We build end-of-line plant for factories that pack small goods into cartons, and we sell about 24 lines a year. Our customers still open cartons, fill them, stack pallets and wrap them by hand, and can't find people for the heavy lifting. They need one automatic case packing, palletizing and wrapping line. Flat carton blanks, loose packs and empty pallets go in, and a wrapped pallet comes out for a fork-lift truck.

Each line is ordered for one carton size. It stands in a dry hall, runs two shifts a day and has one operator, who should find goods, blanks and finished pallets on the same side. Our own fitters service the lines, so we want to hold the spares and control programs ourselves, and no station may have to go back to an outside maker for repair. An emergency stop at any station must stop them all. The customer supplies the guard fence.

| Need | Target or limit |
|---|---|
| Rate | up to 20 cartons a minute |
| Packs | 90 x 100 mm, up to 100 mm high, flat tops; they arrive 770 mm above the floor |
| Carton | 400 x 300 x 300 mm, up to 20 kg |
| Pallet | 1,100 x 1,100 mm; up to 1,000 kg and 1,650 mm high when loaded |
| Empty pallets held | at least 10 |
| Palletizing payload, gripper included | 180 kg, for later grippers with flange ISO 9409-1-160-6-M10 |
| Floor and ceiling | 13 x 12 m, 5 m high |
| Total mass | 9,000 kg at most |
| Supply | 380 V three-phase, about 40 kW of motors; air at 0.6 MPa |
| Cost to build | about 150,000 euros |

**Design reasoning**

**What 20 cartons a minute means**

Every station gets 3 s a carton. The carton rollers turn at 140 rpm and are 50 mm across, so cartons move at 0.37 m/s and follow each other at 1.1 m. A carton travels with its 300 mm side lengthwise on the last lane, so the rollers stand 95.25 mm apart and three always carry it. That pitch is 7.5 chain pitches, which lets short chains with a whole, even number of links drive each roller from the next.

**Folding the line into the hall**

In a straight row, erector, packing lane, sealer with its infeed, palletizing bed, wrapper and outfeed already need 13.6 m, with no lane between them. The hall has 13 m. So the cartons run away from the operator on the left and the pallets come back on the right. Goods, blanks and finished pallets then meet at the front.

The price is a crossing: the packs must pass over the carton lane. Open carton flaps reach 1,050 mm there. The goods belt climbs from 770 mm, runs level and falls again to the packing table. The lower edge of its side plates lies at about 1,086 mm, so the flaps pass with 36 mm to spare.

**Erecting, packing and sealing**

Suction cups draw a blank 75 mm straight out of the magazine, and only then swing it open, so that its flaps are clear of the retaining lips first. Air actuators fold the bottom flaps, and a rodless cylinder pushes the carton between two side belts over a tape head. Air suits these moves because each has only two positions, and it costs less than servo axes. Swing (0.5 s), two pairs of flaps (1.0 s) and the pusher out and back (1.5 s) use the whole 3 s, so some moves must overlap.

The packer's lift must stop at the table and at each layer in the carton, and the traverse must start and stop fast without throwing the packs, so both axes have servos on rack and pinion. One pick takes nine packs, three by three. Its travel at full speed takes 2 x (812 + 460 + 80) / 1,170 = 2.3 s. With acceleration and grip I estimate 2.9 s.

**Where the palletizer stands**

A gantry would put its legs among the conveyors. To lift a carton over a full pallet and still reach the first layer, its rigid column would rise to about 4.7 m, before any drive or cable chain. An arm on one pedestal leaves the lanes free.

The arm must pick 2.81 m from its waist. Moved straight back, behind the empty-pallet lane, it would be 3.6 m from the farthest carton on the pallet. Moved straight forward, clear of that lane, it would have to lean about 93° to pick, past its 85° limit. So the pedestal straddles the lane. Its beams lie 650 mm above the rollers, and only empty pallets pass below. I estimate 20 kN m of overturning moment. With the arm's weight that puts about 33 kN on one 150 x 150 x 8 beam, 370 mm from its leg: 9.7 kN m / 196 cm³ = 49 MPa.

**An arm that keeps the carton level**

A bought robot would save design work, but its maker would hold the spares and the program. We make the links and buy servos, reducers and bearings.

Four driven axes are enough, because two parallelograms of rods keep the wrist level. The drives of lower and upper arm both sit at the shoulder, and a crank and rod move the upper arm. With 160° as the widest angle between the arms, reach is 300 + 2,590 + 260 = 3,150 mm.

Each shoulder drive gives 45 N m x 192 x 0.8 = 6,900 N m at rest. The payload asks 180 x 9.81 x 1.35 = 2,400 N m of the crank, and the rest carries the links and accelerates them. At full reach the spring balancer pulls 15 kN on a lever of 295 mm, which takes 4,400 N m off the shoulder.

Base, frame, lower arm, crank and rod are ductile iron. Upper arm, link plate and wrist are aluminium A356, since each kilogram at elbow or wrist costs a shoulder drive about 13 N m. All are sand cast: 24 sets a year justify patterns but no metal moulds, and cores give closed, hollow sections that would take many welds. The outlines have 1.5° of draft, and only seats, faces and holes are machined.

**Cables through a waist that turns up to 180°**

A short, tied bundle would twist too sharply. Six loose lines run between two glands, about 1.17 m apart along their path. That gives 154° a metre, and the cables are ordered for 360°. In this line the controller is to stop the waist at 45°, or 38° a metre; only a control fault could turn it further.

**Pallets, from stack to wrapper**

Four equal roller beds carry the pallets. Rollers at 146 mm put seven under each pallet, about 140 kg on each, and they are rated for 600 kg. The dispenser reaches under the deck of the second pallet and lifts the stack off the lowest. Its pinions give 230 N m / 25 mm = 9.2 kN, and ten pallets of 30 kg weigh 2.9 kN.

For wrapping, a turntable is simpler and cheaper than a film arm that circles the load. At 12 rpm a pallet's corner feels up to 1.3 m/s², an eighth of gravity, which stacked cartons stand without sliding, as their friction is about 0.3. The film carriage rises 1,600 mm, so the top edge of a 500 mm roll reaches 2,710 mm; the load ends at 2,190.

**Making 24 a year at this price**

Station frames are sawn S235 tube, and plates and covers are laser cut and bent. Neither needs tooling, and both are lighter than cast or solid beds. Tube lengths, foot plates and brackets are shared between stations. Twenty-four of the 25 gearmotors are 0.55 kW, in two ratios.

**Assembly, service and stopping**

Frames are welded and painted first, then get rollers, chains and motors. The pedestal is anchored before the arm is built up on it, from base to gripper. The dispenser's cross shaft is assembled aside and lowered into slots. The waist motor lifts out without dismantling the arm. Five stop buttons act on one two-channel safety relay, which cuts every station's drives, closes the brakes and dumps the air.

**Check against the brief**

- Rate: missed for full cartons. One layer of nine packs isn't shown to reach 20 a minute: 2.9 of the 3 s is an estimate, and acceleration and grip have to be worked out and tested. Two layers take two picks and give about 10; three give about 7. The erector has no spare time, so the overlap of its moves has to be worked out, and the arm's 3 s cycle is to be tested. Each pallet change also stops the arm for 7 s or more. Three packing heads should just bring three layers to 20 a minute, if tests confirm the 2.9 s and the hall has room for them and their goods belts. They add at least four servos of 1.5 kW, so 6 kW of motors, to the 40: are they worth their cost, floor and power to the buyer, or will 7 do? The arm must beat 3 s, to catch up after a pallet change.
- Packs: missed below 100 mm; met at 100 mm, but tight there: such a pack clears the open flaps by 16 mm. The cups stop 106 mm above the carton's floor, so a 50 mm pack would drop 56 mm into the first layer. Lower packs need cup stems longer by what they lack of 100 mm, and the buyer must name the pack heights. The nine packs cover about 278 x 300 mm, so part of the carton's length stays empty. Three layers of 100 mm would fill its whole outside height and leave none for the board; the buyer must say how many layers are packed.
- Carton: the size is met. Eight 60 mm cups at 0.05 MPa hold 1,130 N; 20 kg weighs 196 N at rest. At 130° a second it also pulls sideways with about 290 N, and more while the waist starts or stops; the cups' grip against that has to be worked out. Side belts and rails can't be reset for another size.
- Pallet load: the height is met. 1,000 kg is met on the rollers but not shown on the turntable, whose roller frames stand on a 12 mm plate, 415 mm outside the ring's bolts: its stress and sag have to be worked out, then tested.
- Empty pallets: met; ten reach 2,040 mm, and the guides 2,200.
- Payload of 180 kg: the drives hold it at rest; the whole arm is to be tested. Where rod and crank meet at 20°, rated torque puts 40 kN on the crank pin, or 148 MPa. Peak torque, 2.5 times that, would bring 370 MPa, so the controller must hold the crank's drive to rated torque there. At the pick the shoulder leans 83° of its 85°.
- Gripper flange: met for bolt circle, recess and dowel, but missed for a full spigot: screw heads fill the recess out to 86 mm across, so a later gripper's spigot must be a ring. A tool disc of 30 mm instead of 22 could sink them 1 mm below the recess. The flange would then lie 8 mm lower, and the tool's neck and the hose round it have to be worked out anew.
- Floor and ceiling: met, at 11.5 x 10.4 m and 4.25 m at the top of the arm's sweep. Swung to the rear at full reach, the arm would pass more than 1.5 m beyond the line and use up the 12 m. So its controller must keep the waist within 25° to the rear and 45° to the front of straight across the pallet lane; pick and pallet need 18° and 41°. At 25° a carton at full reach comes 3,150 x sin 25° + 250 = 1,580 mm behind the waist, and the line ends at 1,600. Fixed stops on the waist, one each way, must back this up, since a control fault could drive the arm through the fence: missed. At 130° a second the payload alone brings 4.6 kJ, and a plain lug 300 mm from the axis that gives 20 mm would take 230 kN. Buffers, their stroke and what carries them have to be worked out, then tested at full speed and load.
- Mass: estimated at 8,000 kg, to be weighed.
- Supply: met; the motors add up to 40.2 kW, and the cylinders are sized for 0.6 MPa.
- One emergency stop for all stations: met by the circuit for all five buttons, to be proved on each line, but missed at the sealer and the wrapper. The sealer has no button of its own, and the wrapper's is on the cabinet behind it. Each needs one within reach, on the same relay; their seats and the way of their leads have to be worked out.
- Cost: not costed; parts and hours have to be priced before release. Shared tube and sheet pieces, air cylinders, the turntable and sand casting serve it.
- Two shifts a day: not shown. The fatigue of the crank pin at its press fit, of the arm's castings and of the pedestal's welds has to be worked out, and the life of reducers and bearings.
- Own service: no station is bought whole, so our fitters can change its parts; the control programs and the list of spares have still to be written.

The model that follows still lacks the two buttons, the waist's stops, the longer cup stems, the thicker disc and the controller's limits for waist and crank. Its release waits for all of these, for the open sums above, and for the buyer's answers on the packing heads, the pack heights and the number of layers.

design.py (build123d, millimetres) builds the pieces and their assembly, and ends with product, the parts list, where each made piece names the folder of its shop programs. Its other words: bodies: what moves as one, the first standing still; joins: how the copies of a body hold; joints: a tree, each at 0 in the pose drawn; loops: pins that close a linkage; couples: gears, screws, belts and cables; cables: drawn only; order: each copy with the way it comes from, and how far; show: about six seconds of the product at work; stands: false if it is held, hung or bolted down; mounted: what a wall, door or bench holds; yearly: how many are made in a year; spec: the ratings, loads, sizes and flows of such a product; drives: what moves each axis; tools: tool points with their payload. Part 1 of 8:

FILE: design.py
"""Case packing, palletizing and wrapping line with a four-axis palletizing arm.

The origin lies on the floor under the front end of the outfeed. Four parts follow: named sizes, the shapes
that stock and standard parts come in, the pieces station by station, and the fitting of each station in its order.
"""
import functools
import math
from bisect import bisect
from itertools import accumulate

from build123d import *


def polar(r, angle, x=0, y=0):
    return x + r * math.cos(math.radians(angle)), y + r * math.sin(math.radians(angle))


def ring(r, count, first=0):
    return [polar(r, first + 360 * k / count) for k in range(count)]


def grid(dx, dy, x=0, y=0):
    """The four corners of a hole pattern."""
    return [(x + i * dx / 2, y + j * dy / 2) for i in (-1, 1) for j in (-1, 1)]


# ======================================================================================================================
# Sizes
# ======================================================================================================================
# ---- Parts that all stations share
CARTON_L, CARTON_W, CARTON_H, PALLET = 400, 300, 300, 1100  # the line is built for this carton and this square pallet; side belts and guide rails can't be set to others
FRAME, LIGHT, HEAVY, TAPPED_WALL = 50, 40, 60, 6  # square tubes, and the wall of those that M6 screws go into
FOOT_Z, LEG_Z = 60, 80  # under and on top of a foot plate
GEAR_FLANGE, GEAR_BOLTS, BIG_FLANGE, BIG_BOLTS = 110, 84, 160, 124  # worm gear motors
GEAR_SHAFT, GEAR_REACH = 25, 35  # the output shaft, and from the flange to its sprocket
PRESS, SLIDE = 0.04, 0.03  # a shaft is this much larger than the hub that is pressed on it, and this much smaller than one that slides on
CHAIN_PITCH, SPROCKET_TEETH = 12.7, 13  # ISO 606 08B-1, 17 wide over its pins and 20.7 at the connecting link
SPROCKET_R, CHAIN_T, CHAIN_W = 24, 7, 12  # chains are drawn as bands on their sprockets' roots
LOOP_ROW, DRIVE_ROW, SHELL_IN = 19, 40, 54  # from a side frame to the two rows of a roller's sprocket, and to its tube
# Each roller drives the next by a short chain, in the two rows by turns, so the rollers stand a whole number of half chain pitches apart
BRACKET_W, BRACKET_T, MOTOR_DROP = 200, 6, 106  # under the side frame
TAKE_UP, STRAND_T = 8, 12  # a motor shifts this far each way in its slots; the plate that idler studs go into
IDLER_REACH = GEAR_REACH - STRAND_T
DRIVE_COVER_W, DRIVE_COVER_H, COVER_SCREWS = BRACKET_W + 20, 280, [(-28, -45), (-28, 45)]
SWING_H, SWING_BOLTS, SWING_TABLE = 70, grid(100, 54), ring(26, 4, 45)  # rotary air actuator
RAM_H, RAM_BOLTS, RAM_STROKE = 130, grid(170, 56), 50  # guided air cylinders
SMALL_RAM_H, SMALL_RAM_BOLTS, SMALL_STROKE = 126, grid(96, 28), 75
PUSHER_L, PUSHER_H, PUSHER_STROKE, PUSHER_BOLTS = 820, 66, 600, grid(40, 90)  # rodless air cylinder
PUSHER_START, PUSHER_GUIDE, PUSHER_BLOCKS = 110, 66, (-45, 45)  # to its slide; from its axis to the linear guide that takes the paddle's moment; that guide's blocks
BELT_STRETCH = 0.003  # a belt is ordered this much shorter than its path
AIR_SCREWS, AIR_FLANGE, AIR_PANEL, AIR_PANEL_T = grid(200, 100), 5, 380, 1.5  # valve islands, which hang outside the cabinets, and their panels
RAIL_H, RAIL_PITCH, BLOCK_BOLTS, SHORT_RAIL = 36, 60, grid(35, 35), 780  # linear guide 25
BLOCK_L, RAIL_STOP_L, OVERRUN = 84, 20, 5  # a stop stands this far past each end of a powered travel
PINION_R, RACK_REACH, RACK_PITCH = 25, 35, 180  # pitch radius; from a rack's middle to its pinion's; between its screws
LEAD_OUT, LEAD_PITCH = 95, 4  # from a post to the lead screw behind it
EJECTOR_SCREWS = [(-70, 0), (70, 0)]
PANEL_HOLE, GLAND_HOLE = 22.5, 50.5  # for 22 mm buttons and locks, and for M50 glands and sockets
EYE_BRACKET_W, EYE_OFF = 30, 70  # the bracket of an eye on a stalk, and from its screw to the stalk
SWITCH_REACH, SWITCH_NOSE, SWITCH_GAP = 45, 40, 6  # M18 switches: from the weld to the axis; from the plate to the nose; from there to the flag

# ---- Pallet beds: four equal roller beds
LANE, CROSS_Y, CROSS_X, MID_Y = 20, 8040, -750, 4590  # middle of the pallet lane and of the cross lane; where the cross and middle beds begin
BED_L, BED_HALF, PALLET_TOP = 2790, 590, 540  # length; middle to the web of a side channel; height of the rollers
BED_WEB, BED_FLANGE, BED_WALL, BED_Z = 140, 60, 6, 385  # side channel, and its underside
BED_TOP, BED_EDGE = BED_Z + BED_WEB, BED_HALF + 42  # top flange, and the line of its screws
ROLLER_D, ROLLER_PITCH, ROLLER_AXLE, BED_ROLLERS, BED_DRIVEN = 76, 11.5 * CHAIN_PITCH, 20, 18, 13  # the motor drives this roller and the next
ROLLER_Z = PALLET_TOP - ROLLER_D / 2
ROLLER_YS = [BED_L / 2 + (k - (BED_ROLLERS - 1) / 2) * ROLLER_PITCH for k in range(BED_ROLLERS)]
BED_LEGS, BED_MOTOR_Y = (45, BED_L / 2, BED_L - 45), ROLLER_YS[BED_DRIVEN] + ROLLER_PITCH / 2
GUARD_L, GUARD_SCREWS, STOP_Y = 1330, (125, 665, 1205), 32
BED_DUCT = (130, 80, 800)  # wide, deep, long
PALLET_OFF = 26  # the way between guard and guide lies this far beside a bed's middle
GUARD_YS = (BED_L / 2 - GUARD_L, BED_L / 2)
STRAND_GAP, STRAND_HALF, STRAND_Z, STRAND_MOTOR_Z = 6 * ROLLER_PITCH, 490, 477, 290  # corner transfer
STRAND_TIES = [(-220, 385), (220, 385)]
STRAND_SNUBS = [(-70, 395), (70, 395)]  # they wrap the chain round the motor's sprocket
LIFT_T, LIFT_HALF = 12, 300
CORNER_FACE = LANE + PALLET_OFF - PALLET / 2  # against this stop the pallet lies in line with the middle bed's way
CORNER_STOP_Z, CORNER_STOP_Y, CORNER_EYE = PALLET_TOP + 30, MID_Y + GUARD_YS[1] + GUARD_L + 5, 35  # the stop passes over its bed's guard and leads the pallet on to the middle bed's; the eye slows it this far ahead

# ---- Carton conveyors
CARTON_TOP, LANE_HALF, LANE_T, LANE_Z, LANE_RIM = 600, 260, 6, 485, 595  # rollers; middle to a side frame; that frame's thickness, underside and top
LANE_UNIT, LANE_PITCH, LANE_AXIS, LANE_TIE_Z, LANE_LEG_X = 98, 7.5 * CHAIN_PITCH, 575, 220, 275  # a straight is one unit long for each roller
EXIT, SHORT, PICK, LONG = 6, 9, 12, 15  # rollers in each kind of straight
LANE_STANDS = {EXIT: (100, 476), SHORT: (165, 715), PICK: (200, 980), LONG: (200, 980)}
LANE_GUARDS = {EXIT: (EXIT,), SHORT: (SHORT,), PICK: (EXIT, EXIT), LONG: (EXIT, SHORT)}  # the chain guard of a longer straight is two lengths, end to end
CURVE_R, CURVE_ROLLERS, CURVE_TAPER, CURVE_STAND = 760, 16, 2, 10  # middle radius; half angle of the rollers' cones; degrees from each end to a stand
CURVE_STEPS = [2 * math.degrees(math.asin(LANE_PITCH / 2 / (CURVE_R + LANE_HALF - (DRIVE_ROW if k % 2 else LOOP_ROW)))) for k in range(CURVE_ROLLERS - 1)]
CURVE_ANGLES = list(accumulate(CURVE_STEPS, initial=45 - sum(CURVE_STEPS) / 2))
CURVE_POSTS = [(CURVE_ANGLES[k - 1] + CURVE_ANGLES[k]) / 2 for k in (2, 8, 14)]
ERECTOR_X, CURVE_Y = -4580, 1230  # the erector's middle line, and where the first curve begins
PACK_X, PACK_Y = ERECTOR_X + 2 * CURVE_R + SHORT * LANE_UNIT, CURVE_Y + 2 * CURVE_R  # the packing lane, and where it begins
LONG_L = LONG * LANE_UNIT
POST_SCREW, POST_W, POST_T, GUARD_TOP, RAIL_Z, RAIL_W, RAIL_T, RAIL_IN = 560, 40, 6, 618, 664, 45, 5, 96
POST_SHORT = 1.5  # a post's arm ends this far behind its rail's face
PICK_Y, PICK_COVER_X, CORNER_STOP, LANE_EYE_Z = PACK_Y + 4 * LONG_L - LANE_HALF - 15, -960, 1351, 537  # the stop in the corner lane

# ---- Blue belt, which bridges the carton conveyor; its spots are (y, z)
BELT_X, BELT_W, BELT_HALF, BELT_T, BELT_R, BELT_SIDE = -2990, 300, 162, 3, 30, 6
BELT_TAIL, BELT_RISE, BELT_FALL, BELT_HEAD = (-170, 740), (1520, 1245), (2430, 1245), (3510, 958)
BELT_SNUBS, BELT_DRUM, BELT_DRUM_R = [(1730, 1180), (2010, 1180), (2400, 1155)], (1870, 1150), 50
BELT_LEGS, BELT_TIE_Z = (90, 1610, 2560, 3420), 140  # where each pair of legs stands
BELT_LEG_X, BELT_SEAM = BELT_HALF + BELT_SIDE + LIGHT / 2, 1640  # the seam of the side plates lies this far up the slope
BELT_POSTS = [(0, 380), (0, 1500), (1, 150), (1, 760), (2, 260), (2, 800)]  # run, and how far along it
BELT_RAIL_UP, BELT_RAIL_HALF, BELT_POST_T = 58, BELT_HALF - 10, 4
TAIL_OUT, TAIL_IN = 10, 30  # the tail roller's take-up, to tension the belt and to slacken it
TENSION_LUG, TENSION_HOLES = (20, 10, 50), (12.5, 37.5)  # width, thickness, length; its tapped hole and its plain one

# ---- Control cabinets: width, depth, height. Each is drawn with its door on y = 0, looking toward -y
CABINET_T, CABINET_RIM, DOOR_T, DOOR_GAP, DOOR_DEPTH = 2.5, 36, 2, 4, 14
LINE_CABINET, CONTROLLER, PACKER_CABINET, DISPENSER_CABINET, ERECTOR_CABINET = (700, 315, 1200), (710, 620, 850), (460, 300, 769), (660, 240, 730), (890, 180, 760)
LINE_CABINET_AT, CONTROLLER_AT, CONTROLLER_PLINTH = (2500, 5000), (1975, 5850), 100
DIN_L, DIN_SCREWS, DIN_START, END_CLAMP = 384, (-170, 170), -181, 8  # the third: where a row of devices begins
DEVICES = {"Main switch": (90, 130, 76), "Breaker": (54, 86, 76), "Contactor": (45, 80, 92), "Power supply": (62, 124, 118),
           "Safety relay": (23, 100, 114), "Logic controller": (130, 100, 78), "Inverter": (72, 170, 140), "Servo drive": (66, 220, 190)}  # width, height, depth
HINGE_IN, DOOR_OPEN = 120, 100  # from the ends of a door; degrees
LINE_GLANDS = [(y, z) for y in (70, 157, 244) for z in (230, 330)]
BACK_GLANDS, DISPENSER_HOLES = (-72, 0, 72), [(x, 80) for x in (-210, -70, 70, 210)]  # the dispenser's take buttons in its roof, and glands in its floor
ERECTOR_GLANDS = [(x, 85) for x in (-250, 20, 95, -60, 170)]  # in its floor
FILTER_AT, FILTER_SCREWS = (114, 145), [(0, -77), (0, 77)]  # the air filter on the erector cabinet's side: behind the door, and over the floor
PANEL_SIZE, PANEL_FRONT, PANEL_BACK, PANEL_LEAD = (380, 290), 40, 45, 145  # the erector's button box, its halves' depths, and the hole for its lead
PANEL_LAP, PANEL_SCREWS, PANEL_PLAY = 20, (-150, 0, 150), 0.6  # the back slips this far into the front, and is screwed to it from below

# ---- Taping tables of erector and sealer: a deck, two side belts and a tape head
DECK_HALF, DECK_T, DRUM_X, DRUM_R, DRUM_IN, IDLER_IN, SIDE_BELT_W = 316, 6, 190, 38, 140, 60, 76  # the belts squeeze the carton by 2 on each side
ERECTOR_DECK, SEALER_DECK, DECK_BAR_Z = 800, LONG_L - 4, CARTON_TOP - DECK_T - FRAME / 2
TAPE_BOLTS = grid(90, 360)
COVER_H, COVER_OUT = 112, 292
BACKING_IN, BACKING_H, DRUM_RIM = 56, 92, 82  # from a drum to the plate behind its belt; the rims that keep the belt on the drums
BACKING_L = ERECTOR_DECK - DRUM_IN - IDLER_IN - 2 * BACKING_IN

# ---- Case erector; x is counted from its middle line
ERECTOR_HALF, ERECTOR_FRONT, ERECTOR_MID, ERECTOR_REAR = 470, -1215, -40, 595  # middles of the posts
ERECTOR_LOW, ERECTOR_TOP, ERECTOR_FOOT_X, CASTOR_YS = 135, 1605, 360, (-1130, 490)
ERECTOR_SILL = ERECTOR_TOP - FRAME - ERECTOR_CABINET[2] - 6  # under the cabinet
ERECTOR_FLOOR, SIDE_RAIL_Z, FLAP = ERECTOR_LOW + FRAME + 6, 380, CARTON_W / 2
BLANK_LOW, BLANK_TOP, BLANK_LIP = CARTON_TOP - FLAP, CARTON_TOP + CARTON_H + FLAP, 10  # a flat carton in the magazine, and how far the rails hold it back
SUCTION_AT, SUCTION_OFF, SUCTION_ZS, SUCTION_T, SUCTION_MAST = (-190, -975), 201, (745, 960), 8, 30
SUCTION_CUPS, SUCTION_EJECTOR, SQUARING_Z = [(270, 850), (270, 770), (110, 770), (110, 850)], (190, 930), 870
PULL_AT = (190, 810)  # a cylinder on the arm draws the blank 75 straight out before the arm swings; its flaps leave the lips after 54
PULL_SEAT = SMALL_RAM_H + SMALL_STROKE + SUCTION_T - SUCTION_OFF
PUSHER_AT, PADDLE_L, PADDLE_END = (400, -1170, 588), 600, 40
FIN_T = 3  # the end folders are fins in the carton's middle plane: the side flaps close beside them, and they swing out along the seam
FOLDER_UP, END_FOLDERS, SIDE_FOLDERS = 90, [(SWING_H + FIN_T / 2, y) for y in (-557, -383)], [(120, -180), (-120, -180)]
PRESS_Z, PRESS_RAIL_Z, PRESS_T = 1090, 760, 4  # the plate that holds the carton down
SETTING_BLOCKS, SETTING_END = (50, 140), 40  # each guide of a beam that is set by hand has two blocks, this high on the beam and this far from its end
MAGAZINE_X, MAGAZINE_YS, MAGAZINE_COLUMN, MAGAZINE_TOP = (-6220, -5300), (-1235, -810), -5785, 770  # from the line's origin
MAGAZINE_RAIL_Z, MAGAZINE_RAIL_X, RUNG_L, FAR_RAIL_Y = 365, (-6540, -6620), 235, -320
FEED_DRUM, FEED_Y, FEED_RODS = (-5160, 230), -712, (-6480, -6215, -5520)
FOLLOWER_X, FOLLOWER_YS, FOLLOWER_FOOT, FOLLOWER_H, BLANK_YS = -5105, (-930, -320), 300, 500, (-937, -233)
FEED_IDLERS = [(FEED_DRUM[0] - x, BLANK_LOW - DRUM_R - 4 - FEED_DRUM[1]) for x in (-6345, -5120)]

# ---- Gantry packer
PACKER_XS, PACKER_YS, PACKER_MID, PACKER_LOW, PACKER_TOP = (-3780, -1575), (3650, 4610), -2620, 160, 1800  # middles of the posts and the low rails
BEAM_YS, BEAM_Z = (3780, 4200), PACKER_TOP - HEAVY  # the beams that carry the traverse, and their undersides
CARRIAGE_X, LONG_RAIL, LONG_RAIL_X = -2900, 1300, -3180
TRAVERSE = (BELT_X - CARRIAGE_X, PACK_X - CARRIAGE_X)  # from the goods to the carton
TRAVERSE_MOTOR, TRAVERSE_RACK, TRAVERSE_RACK_X, RACK_UP = -560, 940, -3580, 14  # the motor is counted from the carriage, the rack from its beam's middle
PACKER_FORCE, PACKER_SPEED = 1100, 1170  # N and mm a second of both axes, for 20 cartons a minute
HANGER_Y, HANGER_LOW, PACKER_LIFT, HEAD_RACK, HEAD_RACK_AT = 4260, 885, 460, 500, (65, 1180)
HEAD_W, HEAD_D, HEAD_Z, HEAD_H, HEAD_OUT = CARTON_W - 20, 330, 1270, 400, 60  # the carton's rear wall passes between head and slider
HEAD_Y, GOODS_X, GOODS_Y = HANGER_Y - RAIL_H - 8 - HEAD_OUT - HEAD_D / 2, 94, 105  # the goods are packed three by three at these pitches
HEAD_CUPS, HEAD_EJECTOR = [(i * GOODS_X * (-1) ** j, j * GOODS_Y) for j in (1, 0, -1) for i in (-1, 0, 1)], (0, 135)
GATE_Y, GATE_Z, GATE_OFF, CENTRED_W, CENTRING_L = HEAD_Y + CARTON_L / 2, LANE_Z - LIGHT, 36, CARTON_W + 4, 700  # the carton stands against the gate, between the centring guides
TABLE_XS, TABLE_YS, TABLE_Z = (-3210, -2720), (PACKER_YS[0], 4170), 986
TABLE_FRONT, FENCE_Y = PACKER_YS[0] - 90, HEAD_Y + 1.5 * GOODS_Y
LANE_EYES, LANE_EYE_SUNK = [(BELT_X + k * GOODS_X, FENCE_Y - 16) for k in (-1, 0, 1)], 2  # under the table, at the fence of each file
PACKER_GLANDS, PACKER_GLAND_Z = (*BACK_GLANDS, -144, 144), 685
SCREEN, PACKER_BUTTONS = (-20, -130), [(x, 10) for x in (-105, -45, 15, 75)]

# ---- Sealer and corner pusher; x is counted from the packing lane, and y from the sealer's front
SEALER_Y, SEALER_HALF, SEALER_LEGS, PORTAL_Y, PORTAL_HALF, PORTAL_TOP = PACK_Y + 2 * LONG_L + 2, 285, (140, 1435), 1310, 385, 1400
PORTAL_GUIDES = (0, 2 * PORTAL_HALF)
HEAD_BEAM_Z, HEAD_BEAM_L, TOP_TAPE, PORTAL_RAIL_Z = 1030, 450, 200, 550  # the head stands open; cranked down 127, it lies on the carton
BOOM_X, KICKER, SKI, PLOUGH_AT, PLOUGH_ANGLE = 115, 1005, 696, (35, 403), 25  # forward from the orange beam
KICKER_EYE = 55  # past the kicker's axis: fired as the carton's front gets there, the kicker comes down just behind the rear flap
CORNER_PUSHER = (PACK_X - 400, PICK_Y + 365, CARTON_TOP - 2)

# ---- Turntable wrapper; x and y are counted from the table's axis
WRAPPER_Y, TABLE_R, TABLE_UNDER, TABLE_T, SKIRT = 3690, 880, 386, 12, (170, 470)
BASE_Z, BASE_T, BASE_X, BASE_YS, BASE_TIES = LEG_Z + HEAVY, 10, (-900, 2020), (-590, 500), (-860, -150, 150, 1000, 1750)
BASE_CORNER = [(TABLE_R - 190, -TABLE_R), (995, -620)]
BASE_TOP, BASE_FEET = BASE_Z + BASE_T, (40, 1450, 2870)
RING_SEAT, RING_R, RING_INNER, RING_OUTER, TURN_MOTOR = 335, 280, ring(190, 8, 22.5), ring(245, 8, 22.5), (-520, 0, 325)
TURN_SPROCKET_R = 70  # 36 teeth on the braked motor, to the ring's 140
DECK_ROLLER_HALF, END_ROLLER_HALF, DECK_PITCH, DECK_DRIVE = 660, 380, 9.5 * CHAIN_PITCH, 5.5 * CHAIN_PITCH  # the last: from the motor to each of the two middle rollers
DECK_MOTOR_Z, DECK_GUARD_L = ROLLER_Z - math.sqrt(DECK_DRIVE ** 2 - DECK_PITCH ** 2 / 4), 1150
DECK_YS, END_YS, DECK_GUARD_SCREWS = [(k - 4.5) * DECK_PITCH for k in range(10)], (655, 767), (-3 * DECK_PITCH, 3 * DECK_PITCH)
MAST_AT, MAST_W, MAST_D, MAST_SLOT, MAST_TOP = (1808, -195), 424, 290, 50, 3190
COLUMN_Y, COLUMN_FACE, MAST_RAIL, MAST_RAIL_AT, MAST_RACK, MAST_RACK_AT = 95, 55, 2200, (-30, 700), 1700, (30, 550)  # from the mast's middle
FILM_LIFT, FILM_LOW, FILM_TOP, FILM_BACK, FILM_BLOCKS, FILM_MOTOR_Z = 1600, 490, 1224, -152, (800, 1150), 600
STRETCH_ROLLERS, STRETCH_GEARS, SPINDLE = [(-22, -395), (-126, -395)], (78, 26), (160, -320)  # the gears' pitch radii: the film is drawn to three times its length
STRETCH_MOTOR, DANCER, DANCER_ARM, DANCER_SWING = polar(ROLLER_PITCH, 75, *STRETCH_ROLLERS[1]), (-90, -462), 50, 25
GEAR_FLOOR_Z, GEAR_FLOOR_T, GEAR_GAP = FILM_TOP - 59, 3, 1.5  # the floor under the gears and their chain, and its gap round what turns
HOOD_TOP, GATE_BARS = FILM_TOP + 144, [(-194, -310, 0), (-178, -480, 45), (30, -480, -45)]  # the bars: x, y, and how they are turned
DRAG_Z, DRAG_Y = 850, -95  # the moving end of the carriage's drag chain, in the mast
DRAG_END_AT = (0, SWING_BOLTS[0][1], 21)  # each end is screwed to the outer holes of a bracket
PALLET_EYE, PALLET_EYE_Z = (1510, 10 - PALLET / 2), PALLET_TOP + 30  # it looks over the film clamp at the pallet's deck, and trips 10 short of the middle, which the braked rollers run on
LOAD_EYE_Z, FILM_FLAG_Z, HOME_ANGLE, CUT_ANGLE, TABLE_FLAG_R = 1120, FILM_TOP - 15, -20, 60, TABLE_R - LIGHT / 2 - 0.2
FLOOR_HOLE, APRON_HOLE, DECK_HOLE, HOOD_HOLE = (-700, -300), (1230, -450), (350, 436), (76, -490)  # for cables
CLAMP_X, CLAMP_YS, CLAMP_Z, CLAMP_W, CLAMP_H, PAD_T = 832, (-560, 20), 580, 100, 50, 5  # the film clamp passes over the guards of the beds
JAW_Y, JAW_L, JAW_W, JAW_T, CUTTER_SCREWS = 100, 560, 40, 12, (200, 500)  # the jaw stands open, and reaches above a film of 500
JAW_Z, JAW_SEAT = CLAMP_Z + CLAMP_H + PAD_T + JAW_W / 2, CLAMP_X - JAW_T / 2 - SWING_H
CUTTER_POST, CUTTER_AT, CUTTER_Z = (1270, -190), (950, -245), 1030

# ---- Pallet dispenser; y is counted from the middle of the pallets
DISPENSER_Y = CROSS_Y - PALLET_OFF
DISPENSER_X, DISPENSER_HALF, DISPENSER_W, DISPENSER_D, DISPENSER_TOP, CAP_H = 3010, 960, 240, 120, 1800, 50
POST_LOW, POST_TOP = 20, DISPENSER_TOP + CAP_H - 4  # the posts stand on their feet, and close the ends of the cap
LIFT_SHAFT_Z, DISPENSER_LIFT, LIFT_RAIL_Z, LIFT_BLOCKS, LIFT_RAIL_Y = 1610, (-75, 115), 560, (720, 950), 900  # the fingers reach under the deck of the second pallet, and lift the stack clear of the lowest
FORK_Z, FORK_LUG, FORK_X, STACK_GUIDE, STACK_TIE_Z = 805, 790, (3280, 4290), (375, 2200), 1400
SLIDE_X, LIFT_BEAM, LUG_W, LUG_H, LUG_T = DISPENSER_W / 2 + RAIL_H, 100, 80, 120, 8  # the lugs are boxes, which bear both rams of a side when the toes jam
STACK_X, FINGER_W, FINGER_OUT = DISPENSER_X + SLIDE_X + 10 + LIFT_BEAM, 100, 215  # the stack lies against the lift beam and its guides; the fingers enter both sides of the pallet's middle block
FINGER_XS = [STACK_X + PALLET / 2 + s * FINGER_OUT for s in (-1, 1)]  # a ram stands behind each
POST_WEB_TOP, SHAFT_SLOT, SHAFT_START, PINION_IN = LIFT_SHAFT_Z + 65, 46, 44, 20  # the cross shaft is lowered into a slot in each post's web; from the motor's flange to that shaft; from a post to the middle of its pinion
DISPENSER_AIR_Z, LIFT_FLAG_Z, STACK_EYE = 620, 1045, 2 * ROLLER_PITCH  # the last: past the middle of the bed
FENCE_END, FENCE_Z, FENCE_TIE_Z, DISPENSER_CABINET_AT = 4710, 890, 340, (3900, 290)

# ---- Pedestal: it bridges the rear conveyor
ARM_X, ARM_Y, PEDESTAL_TOP = 1820, 7450, 1370
PEDESTAL_TUBE, PEDESTAL_HALF, PEDESTAL_PLATE = 150, 405, 30
PEDESTAL_FRONT, PEDESTAL_REAR = 7080, 8900
PEDESTAL_LEG = PEDESTAL_TOP - PEDESTAL_PLATE - PEDESTAL_TUBE - 20

# ---- Arm. Links are drawn with x along them and z along their pivots; +z is the side of the levelling rods
SHOULDER = (300, 800)
LOWER_ARM, UPPER_ARM, CRANK = 1280, 1350, 500
WRIST_OUT, WRIST_DOWN = 260, 247
LEAN, DROOP = 17, 34
REAR_PIN, FRONT_PIN = (-420, 165), (345, 285)  # levelling pins, from the elbow
REAR_PIN_FACE, FRONT_PIN_FACE = 285, 162
BALANCER_PIN, BALANCER_Z, BALANCER_D = (300, 1095), -255, 190
LIFTING_EYE = (200, BALANCER_PIN[1])  # on the far cheek, whose flat top the frame stands on while its sole is milled
BASE_BOLTS, BASE_FOOT, BASE_SEAT, FRAME_SEAT, FRAME_DECK = 600, 45, 235, 375, 420
CHEEK_IN, CHEEK_OUT, HUB_FACE = 180, 225, 150  # distances from the arm's middle plane
FORK_IN, FORK_OUT, ELBOW_HUB, LINK_OUT = 100, 155, 95, 215
CLEVIS_IN, CLEVIS_OUT = 45, 90  # forks at both ends of the upper arm
REDUCER_D, REDUCER_FLANGE, CASE_T, COVER_T = 370, 450, 25, 30
FLANGE_BOLTS, COVER_DOWELS, FRAME_BORE = ring(205, 12, 15), ring(205, 2, 30), REDUCER_D + 0.05
OUTPUT_BOLTS, OUTPUT_T, OUTPUT_GRIP, OUTPUT_PILOT, OUTPUT_DOWEL, OUTPUT_SEAL_R = ring(115, 16), 80, 51, 80, (0, 70), 139.5
PILOT_H, RECESS, LEAD_IN, DOWEL, DOWEL_L, DOWEL_OUT = 6, 8, 0.5, 10, 30, 10  # a pilot and its recess; the chamfer of seats; ISO 8734 pins, and how far they stand out
WAIST_BOLTS = [polar(275, s * a) for a in (12, 33, 90, 156, 172) for s in (1, -1)]
OUTPUT_TAPPED, HUB_FLOOR = 32, 40  # the depth of a link's holes for these screws, and the lower arm's metal behind its hub's face
WAIST_OUTPUT_BOLTS, WAIST_PILOT, WAIST_DOWEL, BASE_ROOF = ring(125, 16), 110, (0, 88), 197
WAIST_MOTOR = (-120, -135)  # seen from above
SERVO, SERVO_L, SERVO_BOLTS = 180, 320, 142
COVER_PILOT = 0.6 * SERVO + SLIDE
WRIST_SERVO, WRIST_SERVO_L, WRIST_SERVO_BOLTS = 120, 210, 92
WRIST_FLOOR, WRIST_BOLTS, DISC_BOLTS, DISC_PILOT = -150, ring(88, 6), ring(35, 8), 40
TOOL_BOLTS, TOOL_DOWEL, TOOL_PILOT = ring(80, 6, 30), (80, 0), 100  # ISO 9409-1-160-6-M10
ELBOW_BEARING, LINK_BEARING, ROD_BEARING = (50, 80, 40), (40, 80, 28), (30, 62, 25)  # bore, outside, width
WRIST_LUG = 1.5 * LINK_BEARING[2]  # from its middle to each face: two bearings and a spacer
BEARING_COVER_SCREWS, BEARING_COVER_T = ring(52, 4, 45), 5
SEAT_PRESS = 0.015  # a seat is this much smaller than its bearing
CIRCLIPS = {62: (65, 2.15, 2, 5.5, 7.3, 2.5, 8.1), 80: (83.5, 2.65, 2.5, 7, 8.5, 3, 10)}  # DIN 472, by bore: the groove and its width; the ring's thickness, back, lugs, plier holes and gap
HUB_SPACER, END_SCREW_DEPTH = FORK_OUT - ELBOW_BEARING[2] - ELBOW_HUB, 38  # the second: of the M12 holes in the ends of the pivots
ELBOW_SEAT = ELBOW_BEARING[1] - SEAT_PRESS
PIN_STAND = 27  # from a pin's seat to the middle of its rod
TOOL_NECK, TOOL_T, TOOL_EJECTOR, CUPS = 140, 8, (0, 99), [(s * x, s * 75) for s in (1, -1) for x in (120, 40, -40, -120)]
COIL_R, COIL_TURNS = 85, 3  # of the hose to the tool
ELBOW_SLACK, WRIST_SLACK = (52, 3, (270, -78, 38), (990, -42, 4)), (32, 2, (700, 116, 0), (1100, 43, 0))  # loose turns of the harness in each arm: radius, number, and the ends of their axis
TWIST_FOOT, TWIST_TOP = 44, (20, 890, 110)  # the waist's cables twist between two glands: the lower one's height, and the upper one's seat on the frame
TWIST_BEND, TWIST_RETURN = 130, 60  # the radii at which they rise in the base, and turn down past the upper gland
HARNESS_LUG_W, HARNESS_LUG_T, HARNESS_LUG_ROOT, HARNESS_LUG_HOLE = 80, 8, 10, 52  # on the far cheek, for that gland
TUNNEL_W, TUNNEL_H = 90, 82  # through the base's rear wall, round the lower gland's nut
WRIST_WRAP, WRIST_BESIDE = 82, 28  # the harness bends round the wrist's lug at this radius, beside its web
BOX_W, BOX_L, BOX_FLOOR, BOX_H, BOX_SIDE_T, BOX_UNDER, BASE_REAR = 440, 330, 260, 215, 6, 2, -375  # connector box
SOCKET_X, BOARD_HOLES = 200, grid(90, 50)  # brake release board
BRAKE_FEED, BRAKE_TERMINALS = (-44, 5), [(17 * k - 23, -23) for k in range(4)]
BRAKE_BUTTONS = [(17 * k - 37, 17) for k in range(5)]  # the first enables the four others; on the board's underside, behind finger holes in the box
LOWER_ARM_ROWS = [(60, -180, 130, -42, 135), (250, -215, 65, -48, 135), (450, -205, 42, -85, 126), (700, -175, 35, -106, 116),
                  (950, -135, 45, -118, 122), (1110, -106, 56, -146, 146), (1250, -74, 66, -148, 148), (1345, -66, 66, -148, 148)]
UPPER_ARM_ROWS = [(-562, -58, 58, -84, 84), (-470, -54, 80, -84, 84), (-310, -5, 205, -88, 88), (-130, 10, 322, -90, 90), (90, 42, 312, -90, 90),
                  (330, 88, 272, -90, 90), (800, 18, 182, -66, 66), (930, -3, 153, -62, 62), (1050, -23, 126, -64, 64), (1200, -46, 92, -84, 84), (1335, -52, 56, -84, 84),
                  (1402, -50, 50, -84, 84)]  # its neck passes between the wrist's fins
UPPER_ARM_PIVOTS = (-CRANK, 66, CLEVIS_OUT), (0, 50, ELBOW_HUB), (UPPER_ARM, 60, CLEVIS_OUT)  # each boss: where, its radius and its faces
UPPER_ARM_SLOTS = (540, 148, -9, 280, 72), (65, 205, -9, 150, 44)  # through both sides: middle, slant, length and width
HUB_NOTCH = (-180, 180, 118, 215, -60, 38)  # the parallel rod lies in it when the arm is folded
LOWER_ARM_WALL, UPPER_ARM_WALL, LOWER_ARM_PARTING = 15, 16, 30
TOOLING = 6.8  # holes through which the castings are held for machining
COVER_TOOLING = ring(205, 4)
BASE_TOOLING = [(x, y, 0) for x, y in [*grid(440, 760), *grid(700, 480)]]
CHEEK_TOOLING = [(*polar(252, a, *SHOULDER), 0) for a in (-25, 25, 135, 180)] + [(100, 480, 0), (400, 480, 0)]
DECK_TOOLING = [(x, FRAME_DECK, z) for x, z in ((200, 90), (200, -90), (-120, -120), (-60, -205), (-205, -40), (390, 110), (390, -110))]
LOWER_ARM_TOOLING = [(x, y, 0) for x, y in ((300, -40), (300, -110), (700, -70), (1040, -10), (1040, -60))]
UPPER_ARM_TOOLING = [(x, y, 0) for x, y in ((-300, 100), (-100, 210), (250, 190), (850, 90), (1150, 35))]
CRANK_TOOLING, ROD_TOOLING = [(230, 75, 0), (230, -75, 0), (370, 0, 0)], [(x, 0, 0) for x in (150, 260, 640, 1020, 1130)]
LINK_TOOLING, WRIST_TOOLING = [(-270, 150, 0), (-135, 85, 0), (50, 225, 0), (230, 150, 0)], [(190, -95, 0), (185, -20, 0), (355, -60, 0), (250, 105, 0)]

# ---- Cables and hoses
FLOOR_Z, SPINE_Z, LAYER, MOTOR_CABLE, HARNESS, AIR_MAIN, HOSE, LEAD = 8, LANE_TIE_Z + LIGHT / 2 + 7, 12, 10, 18, 12, 8, 5
MAINS, FEEDER, STOP_LINK, ARM_HARNESSES = 24, 14, 9, (13, 22)  # 5 x 25 and 4 x 6 square mm; two channels and the bus; signals, and 18 x 2.5 square mm for motors and brakes
TWIST_CABLE, INSERT_R, GLAND_TOP = 12, 12, 30  # robot cables for 360 degrees of twist a metre; the ring on which a gland's insert holds five of them; from a gland's seat to its mouth
LOOM_X, LOOM_Y, LOOM_OUT = 212, 135, 35  # in a cabinet: beside the rails, above and below them, and from the back wall
DOOR_LOOP, DOOR_LEAD_UP = 80, 120  # the depth of the loop in which a lead or an earth strap crosses a door's hinge, and from the strap up to the lead
TRUNK_X, TRUNK_Y, BED_TRUNK_X = 2750, 8550, -420  # on the floor: behind the line cabinet, under the cross lane and under the pallet lane

# ======================================================================================================================
# Materials, finishes and the parts list
# ======================================================================================================================
STEEL, SHAFT_STEEL, CAST_ALUMINIUM, IRON = "mild steel S235", "steel C45", "aluminium A356", "ductile iron"
GREY, DARK, YELLOW, ORANGE = "#a9aca5 paint", "#7c7f7c paint", "#f2b50c paint", "#dd8410 paint"
BLACK, WHITE, RED, ZINC = "#141414 paint", "#dde1d3 paint", "#c8372a paint", "zinc steel"
PIECES = {}


def title(function):
    """A piece is named after its function."""
    first, *rest = function.__name__.split("_")[1:]
    return " ".join([first.capitalize(), *(w.capitalize() if w[1:2].isdigit() else w for w in rest)])


def made(finish, material=STEEL, folder=None, **more):
    """Lists a piece that the shop makes."""
    def listed(function):
        PIECES[title(function)] = {"folder": folder or function.__name__[5:], "material": material, "finish": finish, **more}
        return functools.cache(function)
    return listed


def bought(name, finish=None, grams=None, material="steel", **more):
    """Lists a standard part, or one part of a unit that is sold as such."""
    def listed(function):
        PIECES[title(function)] = {"bought": name, **({"finish": finish, "material": material, "grams": grams} if grams else {}), **more}
        return functools.cache(function)
    return listed


def tapped(d, spots, depth, way=(0, 0, -1)):
    """The threads of a bought unit: holes that start at these spots."""
    return [{"male": False, "d": d, "pitch": PITCH[d], "from": list(Vector(p)), "to": list(Vector(p) + Vector(way) * depth)} for p in spots]


def stud(d, start, end, pitch=None):
    return [{"male": True, "d": d, "pitch": pitch or PITCH[d], "from": [0, 0, start], "to": [0, 0, end]}]


# ======================================================================================================================
# Shapes of stock and of standard parts
# ======================================================================================================================
X, Y, Z = Vector(1, 0, 0), Vector(0, 1, 0), Vector(0, 0, 1)
DRAFT_ANGLE = 1.5
DRAFT = math.tan(math.radians(DRAFT_ANGLE))
LOW = (Align.CENTER, Align.CENTER, Align.MIN)
PITCH = {3: 0.5, 4: 0.7, 5: 0.8, 6: 1, 8: 1.25, 10: 1.5, 12: 1.75, 16: 2, 20: 2.5, 24: 3}
CLEAR = {3: 3.4, 4: 4.5, 5: 5.5, 6: 6.6, 8: 9, 10: 11, 12: 13.5, 16: 17.5, 20: 22, 24: 26}
CAP_HEAD = {3: 5.5, 4: 7, 5: 8.5, 6: 10, 8: 13, 10: 16, 12: 18, 16: 24, 20: 30}
CAP_KEY = {3: 2.5, 4: 3, 5: 4, 6: 5, 8: 6, 10: 8, 12: 10, 16: 14, 20: 17}
SUNK_HEAD = 2.24  # times the thread
HEX, NUT = {24: (36, 15)}, {5: (8, 4.7)}  # flats, height


def at(x=0, y=0, z=0, up=Z, along=None):
    """The place where a piece's origin lies, with its z along up and its x along along."""
    up = Vector(up)
    return Plane((x, y, z), x_dir=along or (Y if abs(up.X) > 0.99 else X), z_dir=up).location


def holes(d, spots):
    return [(*p, d) for p in spots]


def brick(x0, x1, y0, y1, z0, z1, r=0):
    with BuildPart() as part:
        with BuildSketch(Plane.XY.offset(z0)):
            with Locations(((x0 + x1) / 2, (y0 + y1) / 2)):
                RectangleRounded(x1 - x0, y1 - y0, r) if r else Rectangle(x1 - x0, y1 - y0)
        extrude(amount=z1 - z0)
    return part.part


def rod(d, start, way, length):
    return Solid.make_cylinder(d / 2, length, Plane(start, z_dir=way))


def shaped(*adds, less=()):
    """One solid from bodies that overlap, less its holes and pockets."""
    with BuildPart() as part:
        add(list(adds))
        if less:
            add(list(less), mode=Mode.SUBTRACT)
    return part.part


def outline(corners):
    """A face from corners (x, y), or (x, y, radius) where they are rounded."""
    with BuildSketch() as sketch:
        Polygon(*[c[:2] for c in corners], align=None)
        for r in {c[2] for c in corners if len(c) > 2}:
            fillet([v for v in sketch.vertices() if any(c[2:] == (r,) and math.dist(c[:2], (v.X, v.Y)) < 1e-4 for c in corners)], r)
    face = sketch.sketch.face()
    return face if face.normal_at().Z > 0 else -face


def rectangle(x0, x1, y0, y1, r=0):
    return [(x, y, r) if r else (x, y) for x, y in ((x0, y0), (x1, y0), (x1, y1), (x0, y1))]


def long_hole(x, y, dx=0, dy=0):
    """For an M8 screw that is shifted this far each way, to tension a belt or a chain."""
    return rectangle(x - dx - CLEAR[8] / 2, x + dx + CLEAR[8] / 2, y - dy - CLEAR[8] / 2, y + dy + CLEAR[8] / 2, 4)


def plate(shape, t, bores=(), windows=()):
    """Flat stock on z = 0: corners, a diameter or a face; bores (x, y, d); windows as lists of corners."""
    with BuildPart() as part:
        with BuildSketch():
            if isinstance(shape, (int, float)):
                Circle(shape / 2)
            else:
                add(outline(shape) if isinstance(shape, list) else shape)
            for d in {b[2] for b in bores}:
                with Locations(*[b[:2] for b in bores if b[2] == d]):
                    Circle(d / 2, mode=Mode.SUBTRACT)
            for window in windows:
                add(outline(window), mode=Mode.SUBTRACT)
        extrude(amount=t)
    return part.part


def tube(w, h, wall, length, less=(), mitres=(0, 0)):
    """Box section, w along x and h along y, from z = 0; a mitre tilts the cut about y."""
    over = [w / 2 * abs(math.tan(math.radians(m))) for m in mitres]
    with BuildPart() as part:
        with BuildSketch(Plane.XY.offset(-over[0])):
            RectangleRounded(w, h, 1.5 * wall)
            RectangleRounded(w - 2 * wall, h - 2 * wall, 0.5 * wall, mode=Mode.SUBTRACT)
        extrude(amount=length + sum(over))
        for z, m, keep in zip((0, length), mitres, (Keep.TOP, Keep.BOTTOM)):
            if m:
                split(bisect_by=Plane((0, 0, z), z_dir=(-math.tan(math.radians(m)), 0, 1)), keep=keep)
        if less:
            add(list(less), mode=Mode.SUBTRACT)
    return part.part


def bar(d, length, wall=0, less=()):
    """Round bar or tube from z = 0."""
    with BuildPart() as part:
        with BuildSketch():
            Circle(d / 2)
            if wall:
                Circle(d / 2 - wall, mode=Mode.SUBTRACT)
        extrude(amount=length)
        if less:
            add(list(less), mode=Mode.SUBTRACT)
    return part.part


def flat_bar(w, h, length, less=()):
    return shaped(brick(-w / 2, w / 2, -h / 2, h / 2, 0, length), less=less)


def channel(web, flange, wall, length, less=()):
    """Web on y = 0, flanges toward +y, from z = 0."""
    a, b = web / 2, web / 2 - wall
    with BuildPart() as part:
        extrude(outline([(-a, 0), (a, 0), (a, flange), (b, flange), (b, wall), (-b, wall), (-b, flange), (-a, flange)]), length)
        if less:
            add(list(less), mode=Mode.SUBTRACT)
    return part.part


def rolled(r, t, z0, z1, less=(), angle=90):
    """A strip that is rolled about z to the inside radius r, from +x on."""
    with BuildPart() as part:
        with BuildSketch(Plane.XZ):
            Polygon(*rectangle(r, r + t, z0, z1), align=None)
        revolve(axis=Axis.Z, revolution_arc=angle)
        if less:
            add(list(less), mode=Mode.SUBTRACT)
    return part.part


def through(d, spots, way, length):
    """Holes that start at these spots."""
    return [rod(d, p, way, length) for p in spots]


def turned(profile, less=()):
    """A body of revolution about z from its half section, (r, z) all round."""
    with BuildPart() as part:
        with BuildSketch(Plane.XZ):
            Polygon(*profile, align=None)
        revolve(axis=Axis.Z)
        if less:
            add(list(less), mode=Mode.SUBTRACT)
    return part.part


def stepped(*steps, bore=0, z=0, edge=0, less=()):
    """A turned piece from its steps (diameter, length), with a chamfer of edge at both ends."""
    side = []
    for d, length in steps:
        side += [(d / 2, z), (d / 2, z + length)]
        z += length
    (r0, z0), (r1, z1) = side[0], side[-1]
    if edge:
        side = [(r0 - edge, z0), (r0, z0 + edge), *side[1:-1], (r1, z1 - edge), (r1 - edge, z1)]
    return turned([(bore / 2, z0), *side, (bore / 2, z1)], less)


def bend_radius(t):
    return t if t < 3 else 1.25 * t

def folded(path, t, length, less=()):
    """Bent sheet, from z = 0. path: the corners of one face, in x and y; the metal lies to its left."""
    points = [Vector(*p) for p in path]
    ways = [(b - a).normalized() for a, b in zip(points, points[1:])]
    near, far = [path[0]], [tuple(points[0] + Z.cross(ways[0]) * t)[:2]]
    for p, a, b in zip(points[1:], ways, ways[1:]):
        left, r = a.cross(b).Z > 0, bend_radius(t)
        near.append((p.X, p.Y, r + t * left))
        far.append((*tuple(p + Z.cross(a + b) * (t / (1 + a.dot(b))))[:2], r + t * (not left)))
    with BuildPart() as part:
        extrude(outline([*near, path[-1], tuple(points[-1] + Z.cross(ways[-1]) * t)[:2], *far[::-1]]), length, dir=Z)
        if less:
            add(list(less), mode=Mode.SUBTRACT)
    return part.part


def tray(w, h, depth, t, less=()):
    """Sheet on z = 0 with all four edges bent up, and a relief at each corner."""
    r = bend_radius(t)
    gap = r + t + 0.5
    with BuildPart() as part:
        for across, length, turn in ((w, h, 0), (h, w, 90)):
            section = folded([(-across / 2, depth), (-across / 2, 0), (across / 2, 0), (across / 2, depth)], t, length - 2 * gap)
            add(Rot(0, 0, turn) * at(0, length / 2 - gap, 0, -Y) * section)
        if less:
            add(list(less), mode=Mode.SUBTRACT)
    return part.part


def wrapped(wheels, grow=0):
    """The face inside a belt that runs anticlockwise round wheels (x, y, r); r is negative where it passes behind one."""
    wheels = [(Vector(x, y), r + grow) for x, y, r in wheels]
    runs = []
    for (a, ra), (b, rb) in zip(wheels, wheels[1:] + wheels[:1]):
        out = (b - a).normalized().rotate(Axis.Z, -math.degrees(math.acos((ra - rb) / (b - a).length)))
        runs.append((a + out * ra, b + out * rb))
    with BuildLine() as line:
        for (p, q), (next_p, _) in zip(runs, runs[1:] + runs[:1]):
            Line(p, q)
            TangentArc(q, next_p, tangent=q - p)
    return Face(line.wire())


def belt(wheels, t, width):
    """A closed belt or chain, centred on z = 0."""
    with BuildPart() as part:
        extrude(wrapped(wheels, t) - wrapped(wheels), width / 2, dir=Z, both=True)
    return part.part


def belt_length(wheels):
    """The inside length to order, in steps of 5."""
    return 5 * round(wrapped(wheels).outer_wire().length * (1 - BELT_STRETCH) / 5)


def drafted(wheels, z0, z1, parting):
    """A cast slab whose outline runs round wheels, with draft both ways from the parting."""
    levels = sorted({z0, z1, min(max(parting, z0), z1)})
    with BuildPart() as part:
        loft([Pos(0, 0, z) * wrapped(wheels, -DRAFT * abs(z - parting)) for z in levels], ruled=True)
    return part.part


def boss(x, y, r, z0, z1, parting):
    """A round cast boss with draft both ways from the parting."""
    levels = sorted({z0, z1, min(max(parting, z0), z1)})
    return turned([(0, z0), *[(r - DRAFT * abs(z - parting), z) for z in levels], (0, z1)]).moved(Pos(x, y))


def section(x, y0, y1, z0, z1, n, mid, slope, side):
    """The outline across X at x: y0 to y1 wide at height mid, z0 to z1 high. n: 2 an ellipse, 3 full, 6 nearly square; (above, below) if they differ. Both halves lean in from mid by slope, the draft."""
    y, half, edges = (y0 + y1) / 2, (y1 - y0) / 2, []
    for high, power in zip((z1 - mid, z0 - mid), n if isinstance(n, tuple) else (n, n)):
        if abs(high) < 1e-6:
            edges.append(Edge.make_line((x, y1, mid), (x, y0, mid)))
            continue
        lean = min(slope * abs(high), 0.6 * half)
        turns = [k * math.pi / 400 for k in range(401)]
        rise = [abs(math.sin(t)) ** (2 / power) if 0 < k < 400 else 0 for k, t in enumerate(turns)]
        fine = [Vector(x, y + (half - lean * r) * math.copysign(abs(math.cos(t)) ** (2 / power), math.cos(t)), mid + high * r) for t, r in zip(turns, rise)]
        run = [0, *accumulate((b - a).length for a, b in zip(fine, fine[1:]))]
        spots = [(bisect(run, s := run[-1] * k / 12) - 1, s) for k in range(1, 12)]
        points = [fine[0], *(fine[i] + (fine[i + 1] - fine[i]) * ((s - run[i]) / (run[i + 1] - run[i])) for i, s in spots), fine[-1]]
        ways = [Vector(0, -lean, way * high).normalized() * (run[-1] / 12) for way in (1, -1)]
        edges.append(Edge.make_spline(points, ways, parameters=list(range(13)), scale=False))
    return Wire([edges[side < 0], Edge.make_line((x, y0, mid), (x, y1, mid))] if side else edges)


def rounded(s, depth, how):
    """Rows that close the end s over depth: a "dome", a barrel about "y" or "z" (which narrows at its tip, for draft), or "flat" with an edge of that radius."""
    x, y0, y1, z0, z1, n, mid = s
    y, out = (y0 + y1) / 2, []
    for f in (0.12, 0.2, 0.3, 0.4, 0.5, 0.6, 0.7, 0.8, 0.87, 0.93, 0.97, 0.99, 1):
        fy, fz = {"dome": (f, f), "y": (1, f), "z": (f, 1 - (1 - f) ** 4 * 1.3), "flat": (1, 1)}[how]
        edge = abs(depth) * (1 - f) * (how == "flat")
        out.append((x + depth * (1 - math.sqrt(1 - f * f)), y + (y0 - y) * fy + edge, y + (y1 - y) * fy - edge, mid + (z0 - mid) * fz + edge, mid + (z1 - mid) * fz - edge, n, mid))
    return out


def even(rows):
    """Rows at even steps, on curves that pass through the given ones and never overshoot them: a loft through uneven sections bulges."""
    flat = [(*r[:5], *(r[5] if isinstance(r[5], tuple) else (r[5], r[5])), r[6]) for r in rows]
    steps = [math.hypot(b[0] - a[0], max(abs(v - u) for u, v in zip(a[1:5], b[1:5]))) for a, b in zip(flat, flat[1:])]
    rates = [[(v - u) / h for u, v in zip(a, b)] for a, b, h in zip(flat, flat[1:], steps)]
    slopes = [rates[0], *([2 * p * q / (p + q) if p * q > 0 else 0 for p, q in zip(a, b)] for a, b in zip(rates, rates[1:])), rates[-1]]
    out, count = [], min(max(round(sum(steps) / 15), 20), 40)
    for i in range(count):
        s, k = i * sum(steps) / (count - 1), 0
        while k < len(steps) - 1 and s > steps[k]:
            s, k = s - steps[k], k + 1
        t, h = s / steps[k], steps[k]
        r = [(1 + 2 * t) * (1 - t) ** 2 * a + t * (1 - t) ** 2 * h * p + t * t * (3 - 2 * t) * b + t * t * (t - 1) * h * q for a, b, p, q in zip(flat[k], flat[k + 1], slopes[k], slopes[k + 1])]
        out.append((*r[:5], (r[5], r[6]), r[7]))
    return out


def laid(rows, wall, start, end, past):
    rows = [(*r[:5], r[5] if len(r) > 5 else 2.5, r[6] if len(r) > 6 else (r[3] + r[4]) / 2) for r in rows]
    if wall:
        slope = lambda k, i: (rows[min(k + 1, len(rows) - 1)][i] - rows[max(k - 1, 0)][i]) / (rows[min(k + 1, len(rows) - 1)][0] - rows[max(k - 1, 0)][0])
        rows = [(r[0], *(r[i] + wall * math.hypot(1, slope(k, i)) * (1 if i % 2 else -1) for i in range(1, 5)), *r[5:]) for k, r in enumerate(rows)]
    for way, how in ((1, start), (-1, end)):
        first, rest = (rows[0], rows[1:]) if way > 0 else (rows[-1], rows[-2::-1])
        first = (first[0] + way * (wall if how else -past * bool(wall)), *first[1:])
        rows = ((rounded(first, way * max(how[0] - wall, 1), how[1]) if how else [first]) + rest)[::way]
    return even(rows)


def body(rows, wall=0.0, start=None, end=None, side=0, past=1.0, draft=1.5, at=Plane.XY):
    """A smooth solid along X through rows (x, y0, y1, z0, z1, n, mid); n and mid may be left off; mid = z0 (a flat bottom) is for solid bodies with square or dome ends only.
    start, end: (depth, "dome", "y", "z" or "flat") closes that end inside the first or last x, round or with an edge radius, and the next row lies further in than depth; None cuts it square and leaves it open.
    With wall: the room inside, which runs past an open end. side: 1 or -1 gives only what lies above or below mid; a room then reaches 1 past it, so that a half shell is the one less the other. at: where X, Y and Z lie."""
    rows = [(*r[:6], r[6] - side * bool(wall)) for r in laid(rows, wall, start, end, past)]
    near = [(rows[max(k - 1, 0)], rows[min(k + 1, len(rows) - 1)]) for k in range(len(rows))]
    steep = [min(math.hypot(1, max(abs(b[1] - a[1]), abs(b[2] - a[2])) / (b[0] - a[0])), 4) for a, b in near]
    return Solid.make_loft([at * section(*r, math.tan(math.radians(draft)) * s, side) for r, s in zip(rows, steep)])


def cap_screw(d, length):  # ISO 4762
    with BuildPart() as part:
        Cylinder(CAP_HEAD[d] / 2, d, align=LOW)
        with BuildSketch(Plane.XY.offset(d)):
            RegularPolygon(CAP_KEY[d] / 2, 6, major_radius=False)
        extrude(amount=-0.55 * d, mode=Mode.SUBTRACT)
        add(rod(d, (0, 0, 0), -Z, length))
    return part.part


def hexagon(flats, height, z=0):
    with BuildPart() as part:
        with BuildSketch(Plane.XY.offset(z)):
            RegularPolygon(flats / 2, 6, major_radius=False)
        extrude(amount=height)
    return part.part


def hex_bolt(d, length):  # ISO 4017
    return shaped(hexagon(*HEX[d]), rod(d, (0, 0, 0), -Z, length))


def hex_nut(d):  # ISO 4032
    return shaped(hexagon(*NUT[d]), less=[rod(d, (0, 0, 0), Z, d)])


def sunk_screw(d, length):  # ISO 10642
    head = SUNK_HEAD * d / 2
    return turned([(0, 0), (head, 0), (d / 2, d / 2 - head), (d / 2, -length), (0, -length)], [hexagon(CAP_KEY[d - 2], 0.4 * d, -0.4 * d)])


def countersink(x, y, z, d):
    head = SUNK_HEAD * d / 2
    return turned([(0, z), (head, z), (d / 2, z + d / 2 - head), (0, z + d / 2 - head)]).moved(Pos(x, y))


def counterbores(d, spots, start, seat, end):
    """Holes along z for cap screws whose heads bear on seat, and lie toward end."""
    way = Z if end > start else -Z
    return [rod(size, (*p, z), way, abs(end - z)) for p in spots for size, z in ((CLEAR[d], start), (CAP_HEAD[d] + 1, seat))]


@bought("ISO4017 M24x70")
def make_bolt_m24x70():
    return hex_bolt(24, 70)


@bought(f"dowel pin ISO 8734, {DOWEL} m6 x {DOWEL_L}", "steel", 18)
def make_dowel():
    """It stands out of z = 0."""
    return stepped((DOWEL + 0.01, DOWEL_L), z=DOWEL_OUT - DOWEL_L, edge=1)


@bought("ISO4762 M3x6")
def make_screw_m3x6():
    return cap_screw(3, 6)


@bought("ISO4762 M5x12")
def make_screw_m5x12():
    return cap_screw(5, 12)


@bought("ISO4762 M6x10")
def make_screw_m6x10():
    return cap_screw(6, 10)


@bought("ISO4762 M6x16")
def make_screw_m6x16():
    return cap_screw(6, 16)


@bought("ISO4762 M6x20")
def make_screw_m6x20():
    return cap_screw(6, 20)


@bought("ISO4762 M8x16")
def make_screw_m8x16():
    return cap_screw(8, 16)


@bought("ISO4762 M8x20")
def make_screw_m8x20():
    return cap_screw(8, 20)


@bought("ISO4762 M8x25")
def make_screw_m8x25():
    return cap_screw(8, 25)


@bought("ISO10642 M8x20")
def make_sunk_screw_m8x20():
    return sunk_screw(8, 20)


@bought("ISO4762 M10x30")
def make_screw_m10x30():
    return cap_screw(10, 30)


@bought("ISO4762 M12x35")
def make_screw_m12x35():
    return cap_screw(12, 35)


@bought("socket cap screw M12 x 75, 12.9, threaded to the head", "blackened steel", 80, threads=stud(12, 0, -75))
def make_screw_m12x75():
    """As ISO 4762, but with a full thread: two of them jack the blue belt's tail roller."""
    return cap_screw(12, 75)


@bought("ISO4762 M16x75")
def make_screw_m16x75():
    return cap_screw(16, 75)


@bought("ISO4032 M5")
def make_nut_m5():
    return hex_nut(5)


# ---------------------------------------------------------------------------------------------------------------------
# Parts that all stations share
# ---------------------------------------------------------------------------------------------------------------------
def frame_tube(length, less=(), mitres=(0, 0)):
    return tube(FRAME, FRAME, 3, length, less, mitres)


def light_tube(length, less=(), mitres=(0, 0)):
    return tube(LIGHT, LIGHT, 2.5, length, less, mitres)


def heavy_tube(length, less=(), mitres=(0, 0)):
    return tube(HEAVY, HEAVY, 4, length, less, mitres)


def lead_holes(side, z):
    """In a tube, for a lead screw and its bearing."""
    return [rod(22, (0, -side / 2, z), Y, side), *through(6, [(0, -side / 2, z + a) for a in (-30, 30)], Y, TAPPED_WALL)]


def suction_holes(cups, ejector):
    return [*holes(8, cups), *holes(5, [(ejector[0] + x, ejector[1]) for x, _ in EJECTOR_SCREWS])]


@made(GREY)
def make_foot_plate():
    return plate(rectangle(-HEAVY / 2, HEAVY / 2, -HEAVY / 2, HEAVY / 2, 4), LEG_Z - FOOT_Z, [(0, 0, 16)])


@bought("levelling foot M16 x 100, steel base 90 with two holes for floor bolts, with lock nut", "#17181a paint", 750, threads=stud(16, FOOT_Z, 125))
def make_levelling_foot():
    return shaped(turned([(0, 0), (45, 0), (45, 7), (18, 24), (12, 30), (8, 30), (8, 125), (0, 125)]), hexagon(24, 13, FOOT_Z - 13),
                  less=through(CLEAR[8], ring(35, 2), Z, 20))


def gearmotor(flange, bolts, screw, motor_d, motor_l):
    """A worm gear motor behind its flange at z = 0; the motor points along +x."""
    mid = -flange / 2 - 8
    with BuildPart() as part:
        add(brick(-flange / 2, flange / 2, -flange / 2, flange / 2, 2 * mid, 0, 12))
        with BuildSketch(Plane.YZ.offset(flange / 2 - 1)):
            with Locations((0, mid)):
                Circle(0.35 * motor_d)
        extrude(amount=31)
        with BuildSketch(Plane.YZ.offset(flange / 2 + 30)):
            with Locations((0, mid)):
                Circle(motor_d / 2 - 8)
                with PolarLocations(motor_d / 2 - 6, 12):
                    Rectangle(11, 4)
        extrude(amount=0.7 * motor_l)
        add(rod(motor_d, (flange / 2 + 30 + 0.7 * motor_l, 0, mid), X, 0.3 * motor_l))  # fan cowl
        add(brick(flange / 2 + 45, flange / 2 + 125, motor_d / 2 - 20, motor_d / 2 + 30, mid - 40, mid + 40, 6))  # terminal box
        add([rod(GEAR_SHAFT + 0.1, (0, 0, 0), -Z, 100), *[rod(screw, (*p, 0), -Z, 3 * screw) for p in grid(bolts, bolts)]], mode=Mode.SUBTRACT)
    return part.part


def motor_holes(x=0, y=0, bolts=GEAR_BOLTS):
    return [(x, y, 56), *holes(CLEAR[8 if bolts == GEAR_BOLTS else 10], grid(bolts, bolts, x, y))]


def motor_slots(x=0, y=0, dx=0, dy=0):
    return [long_hole(*p, dx, dy) for p in grid(GEAR_BOLTS, GEAR_BOLTS, x, y)]


def keyed_shaft():
    return shaped(stepped((GEAR_SHAFT + PRESS, 141), z=-99, edge=1), brick(0, GEAR_SHAFT / 2 + 3, -4, 4, 12, 40))


def keyed_bore(length):
    return [rod(GEAR_SHAFT, (0, 0, 0), Z, length), brick(0, GEAR_SHAFT / 2 + 3.3, -4, 4, 0, length)]
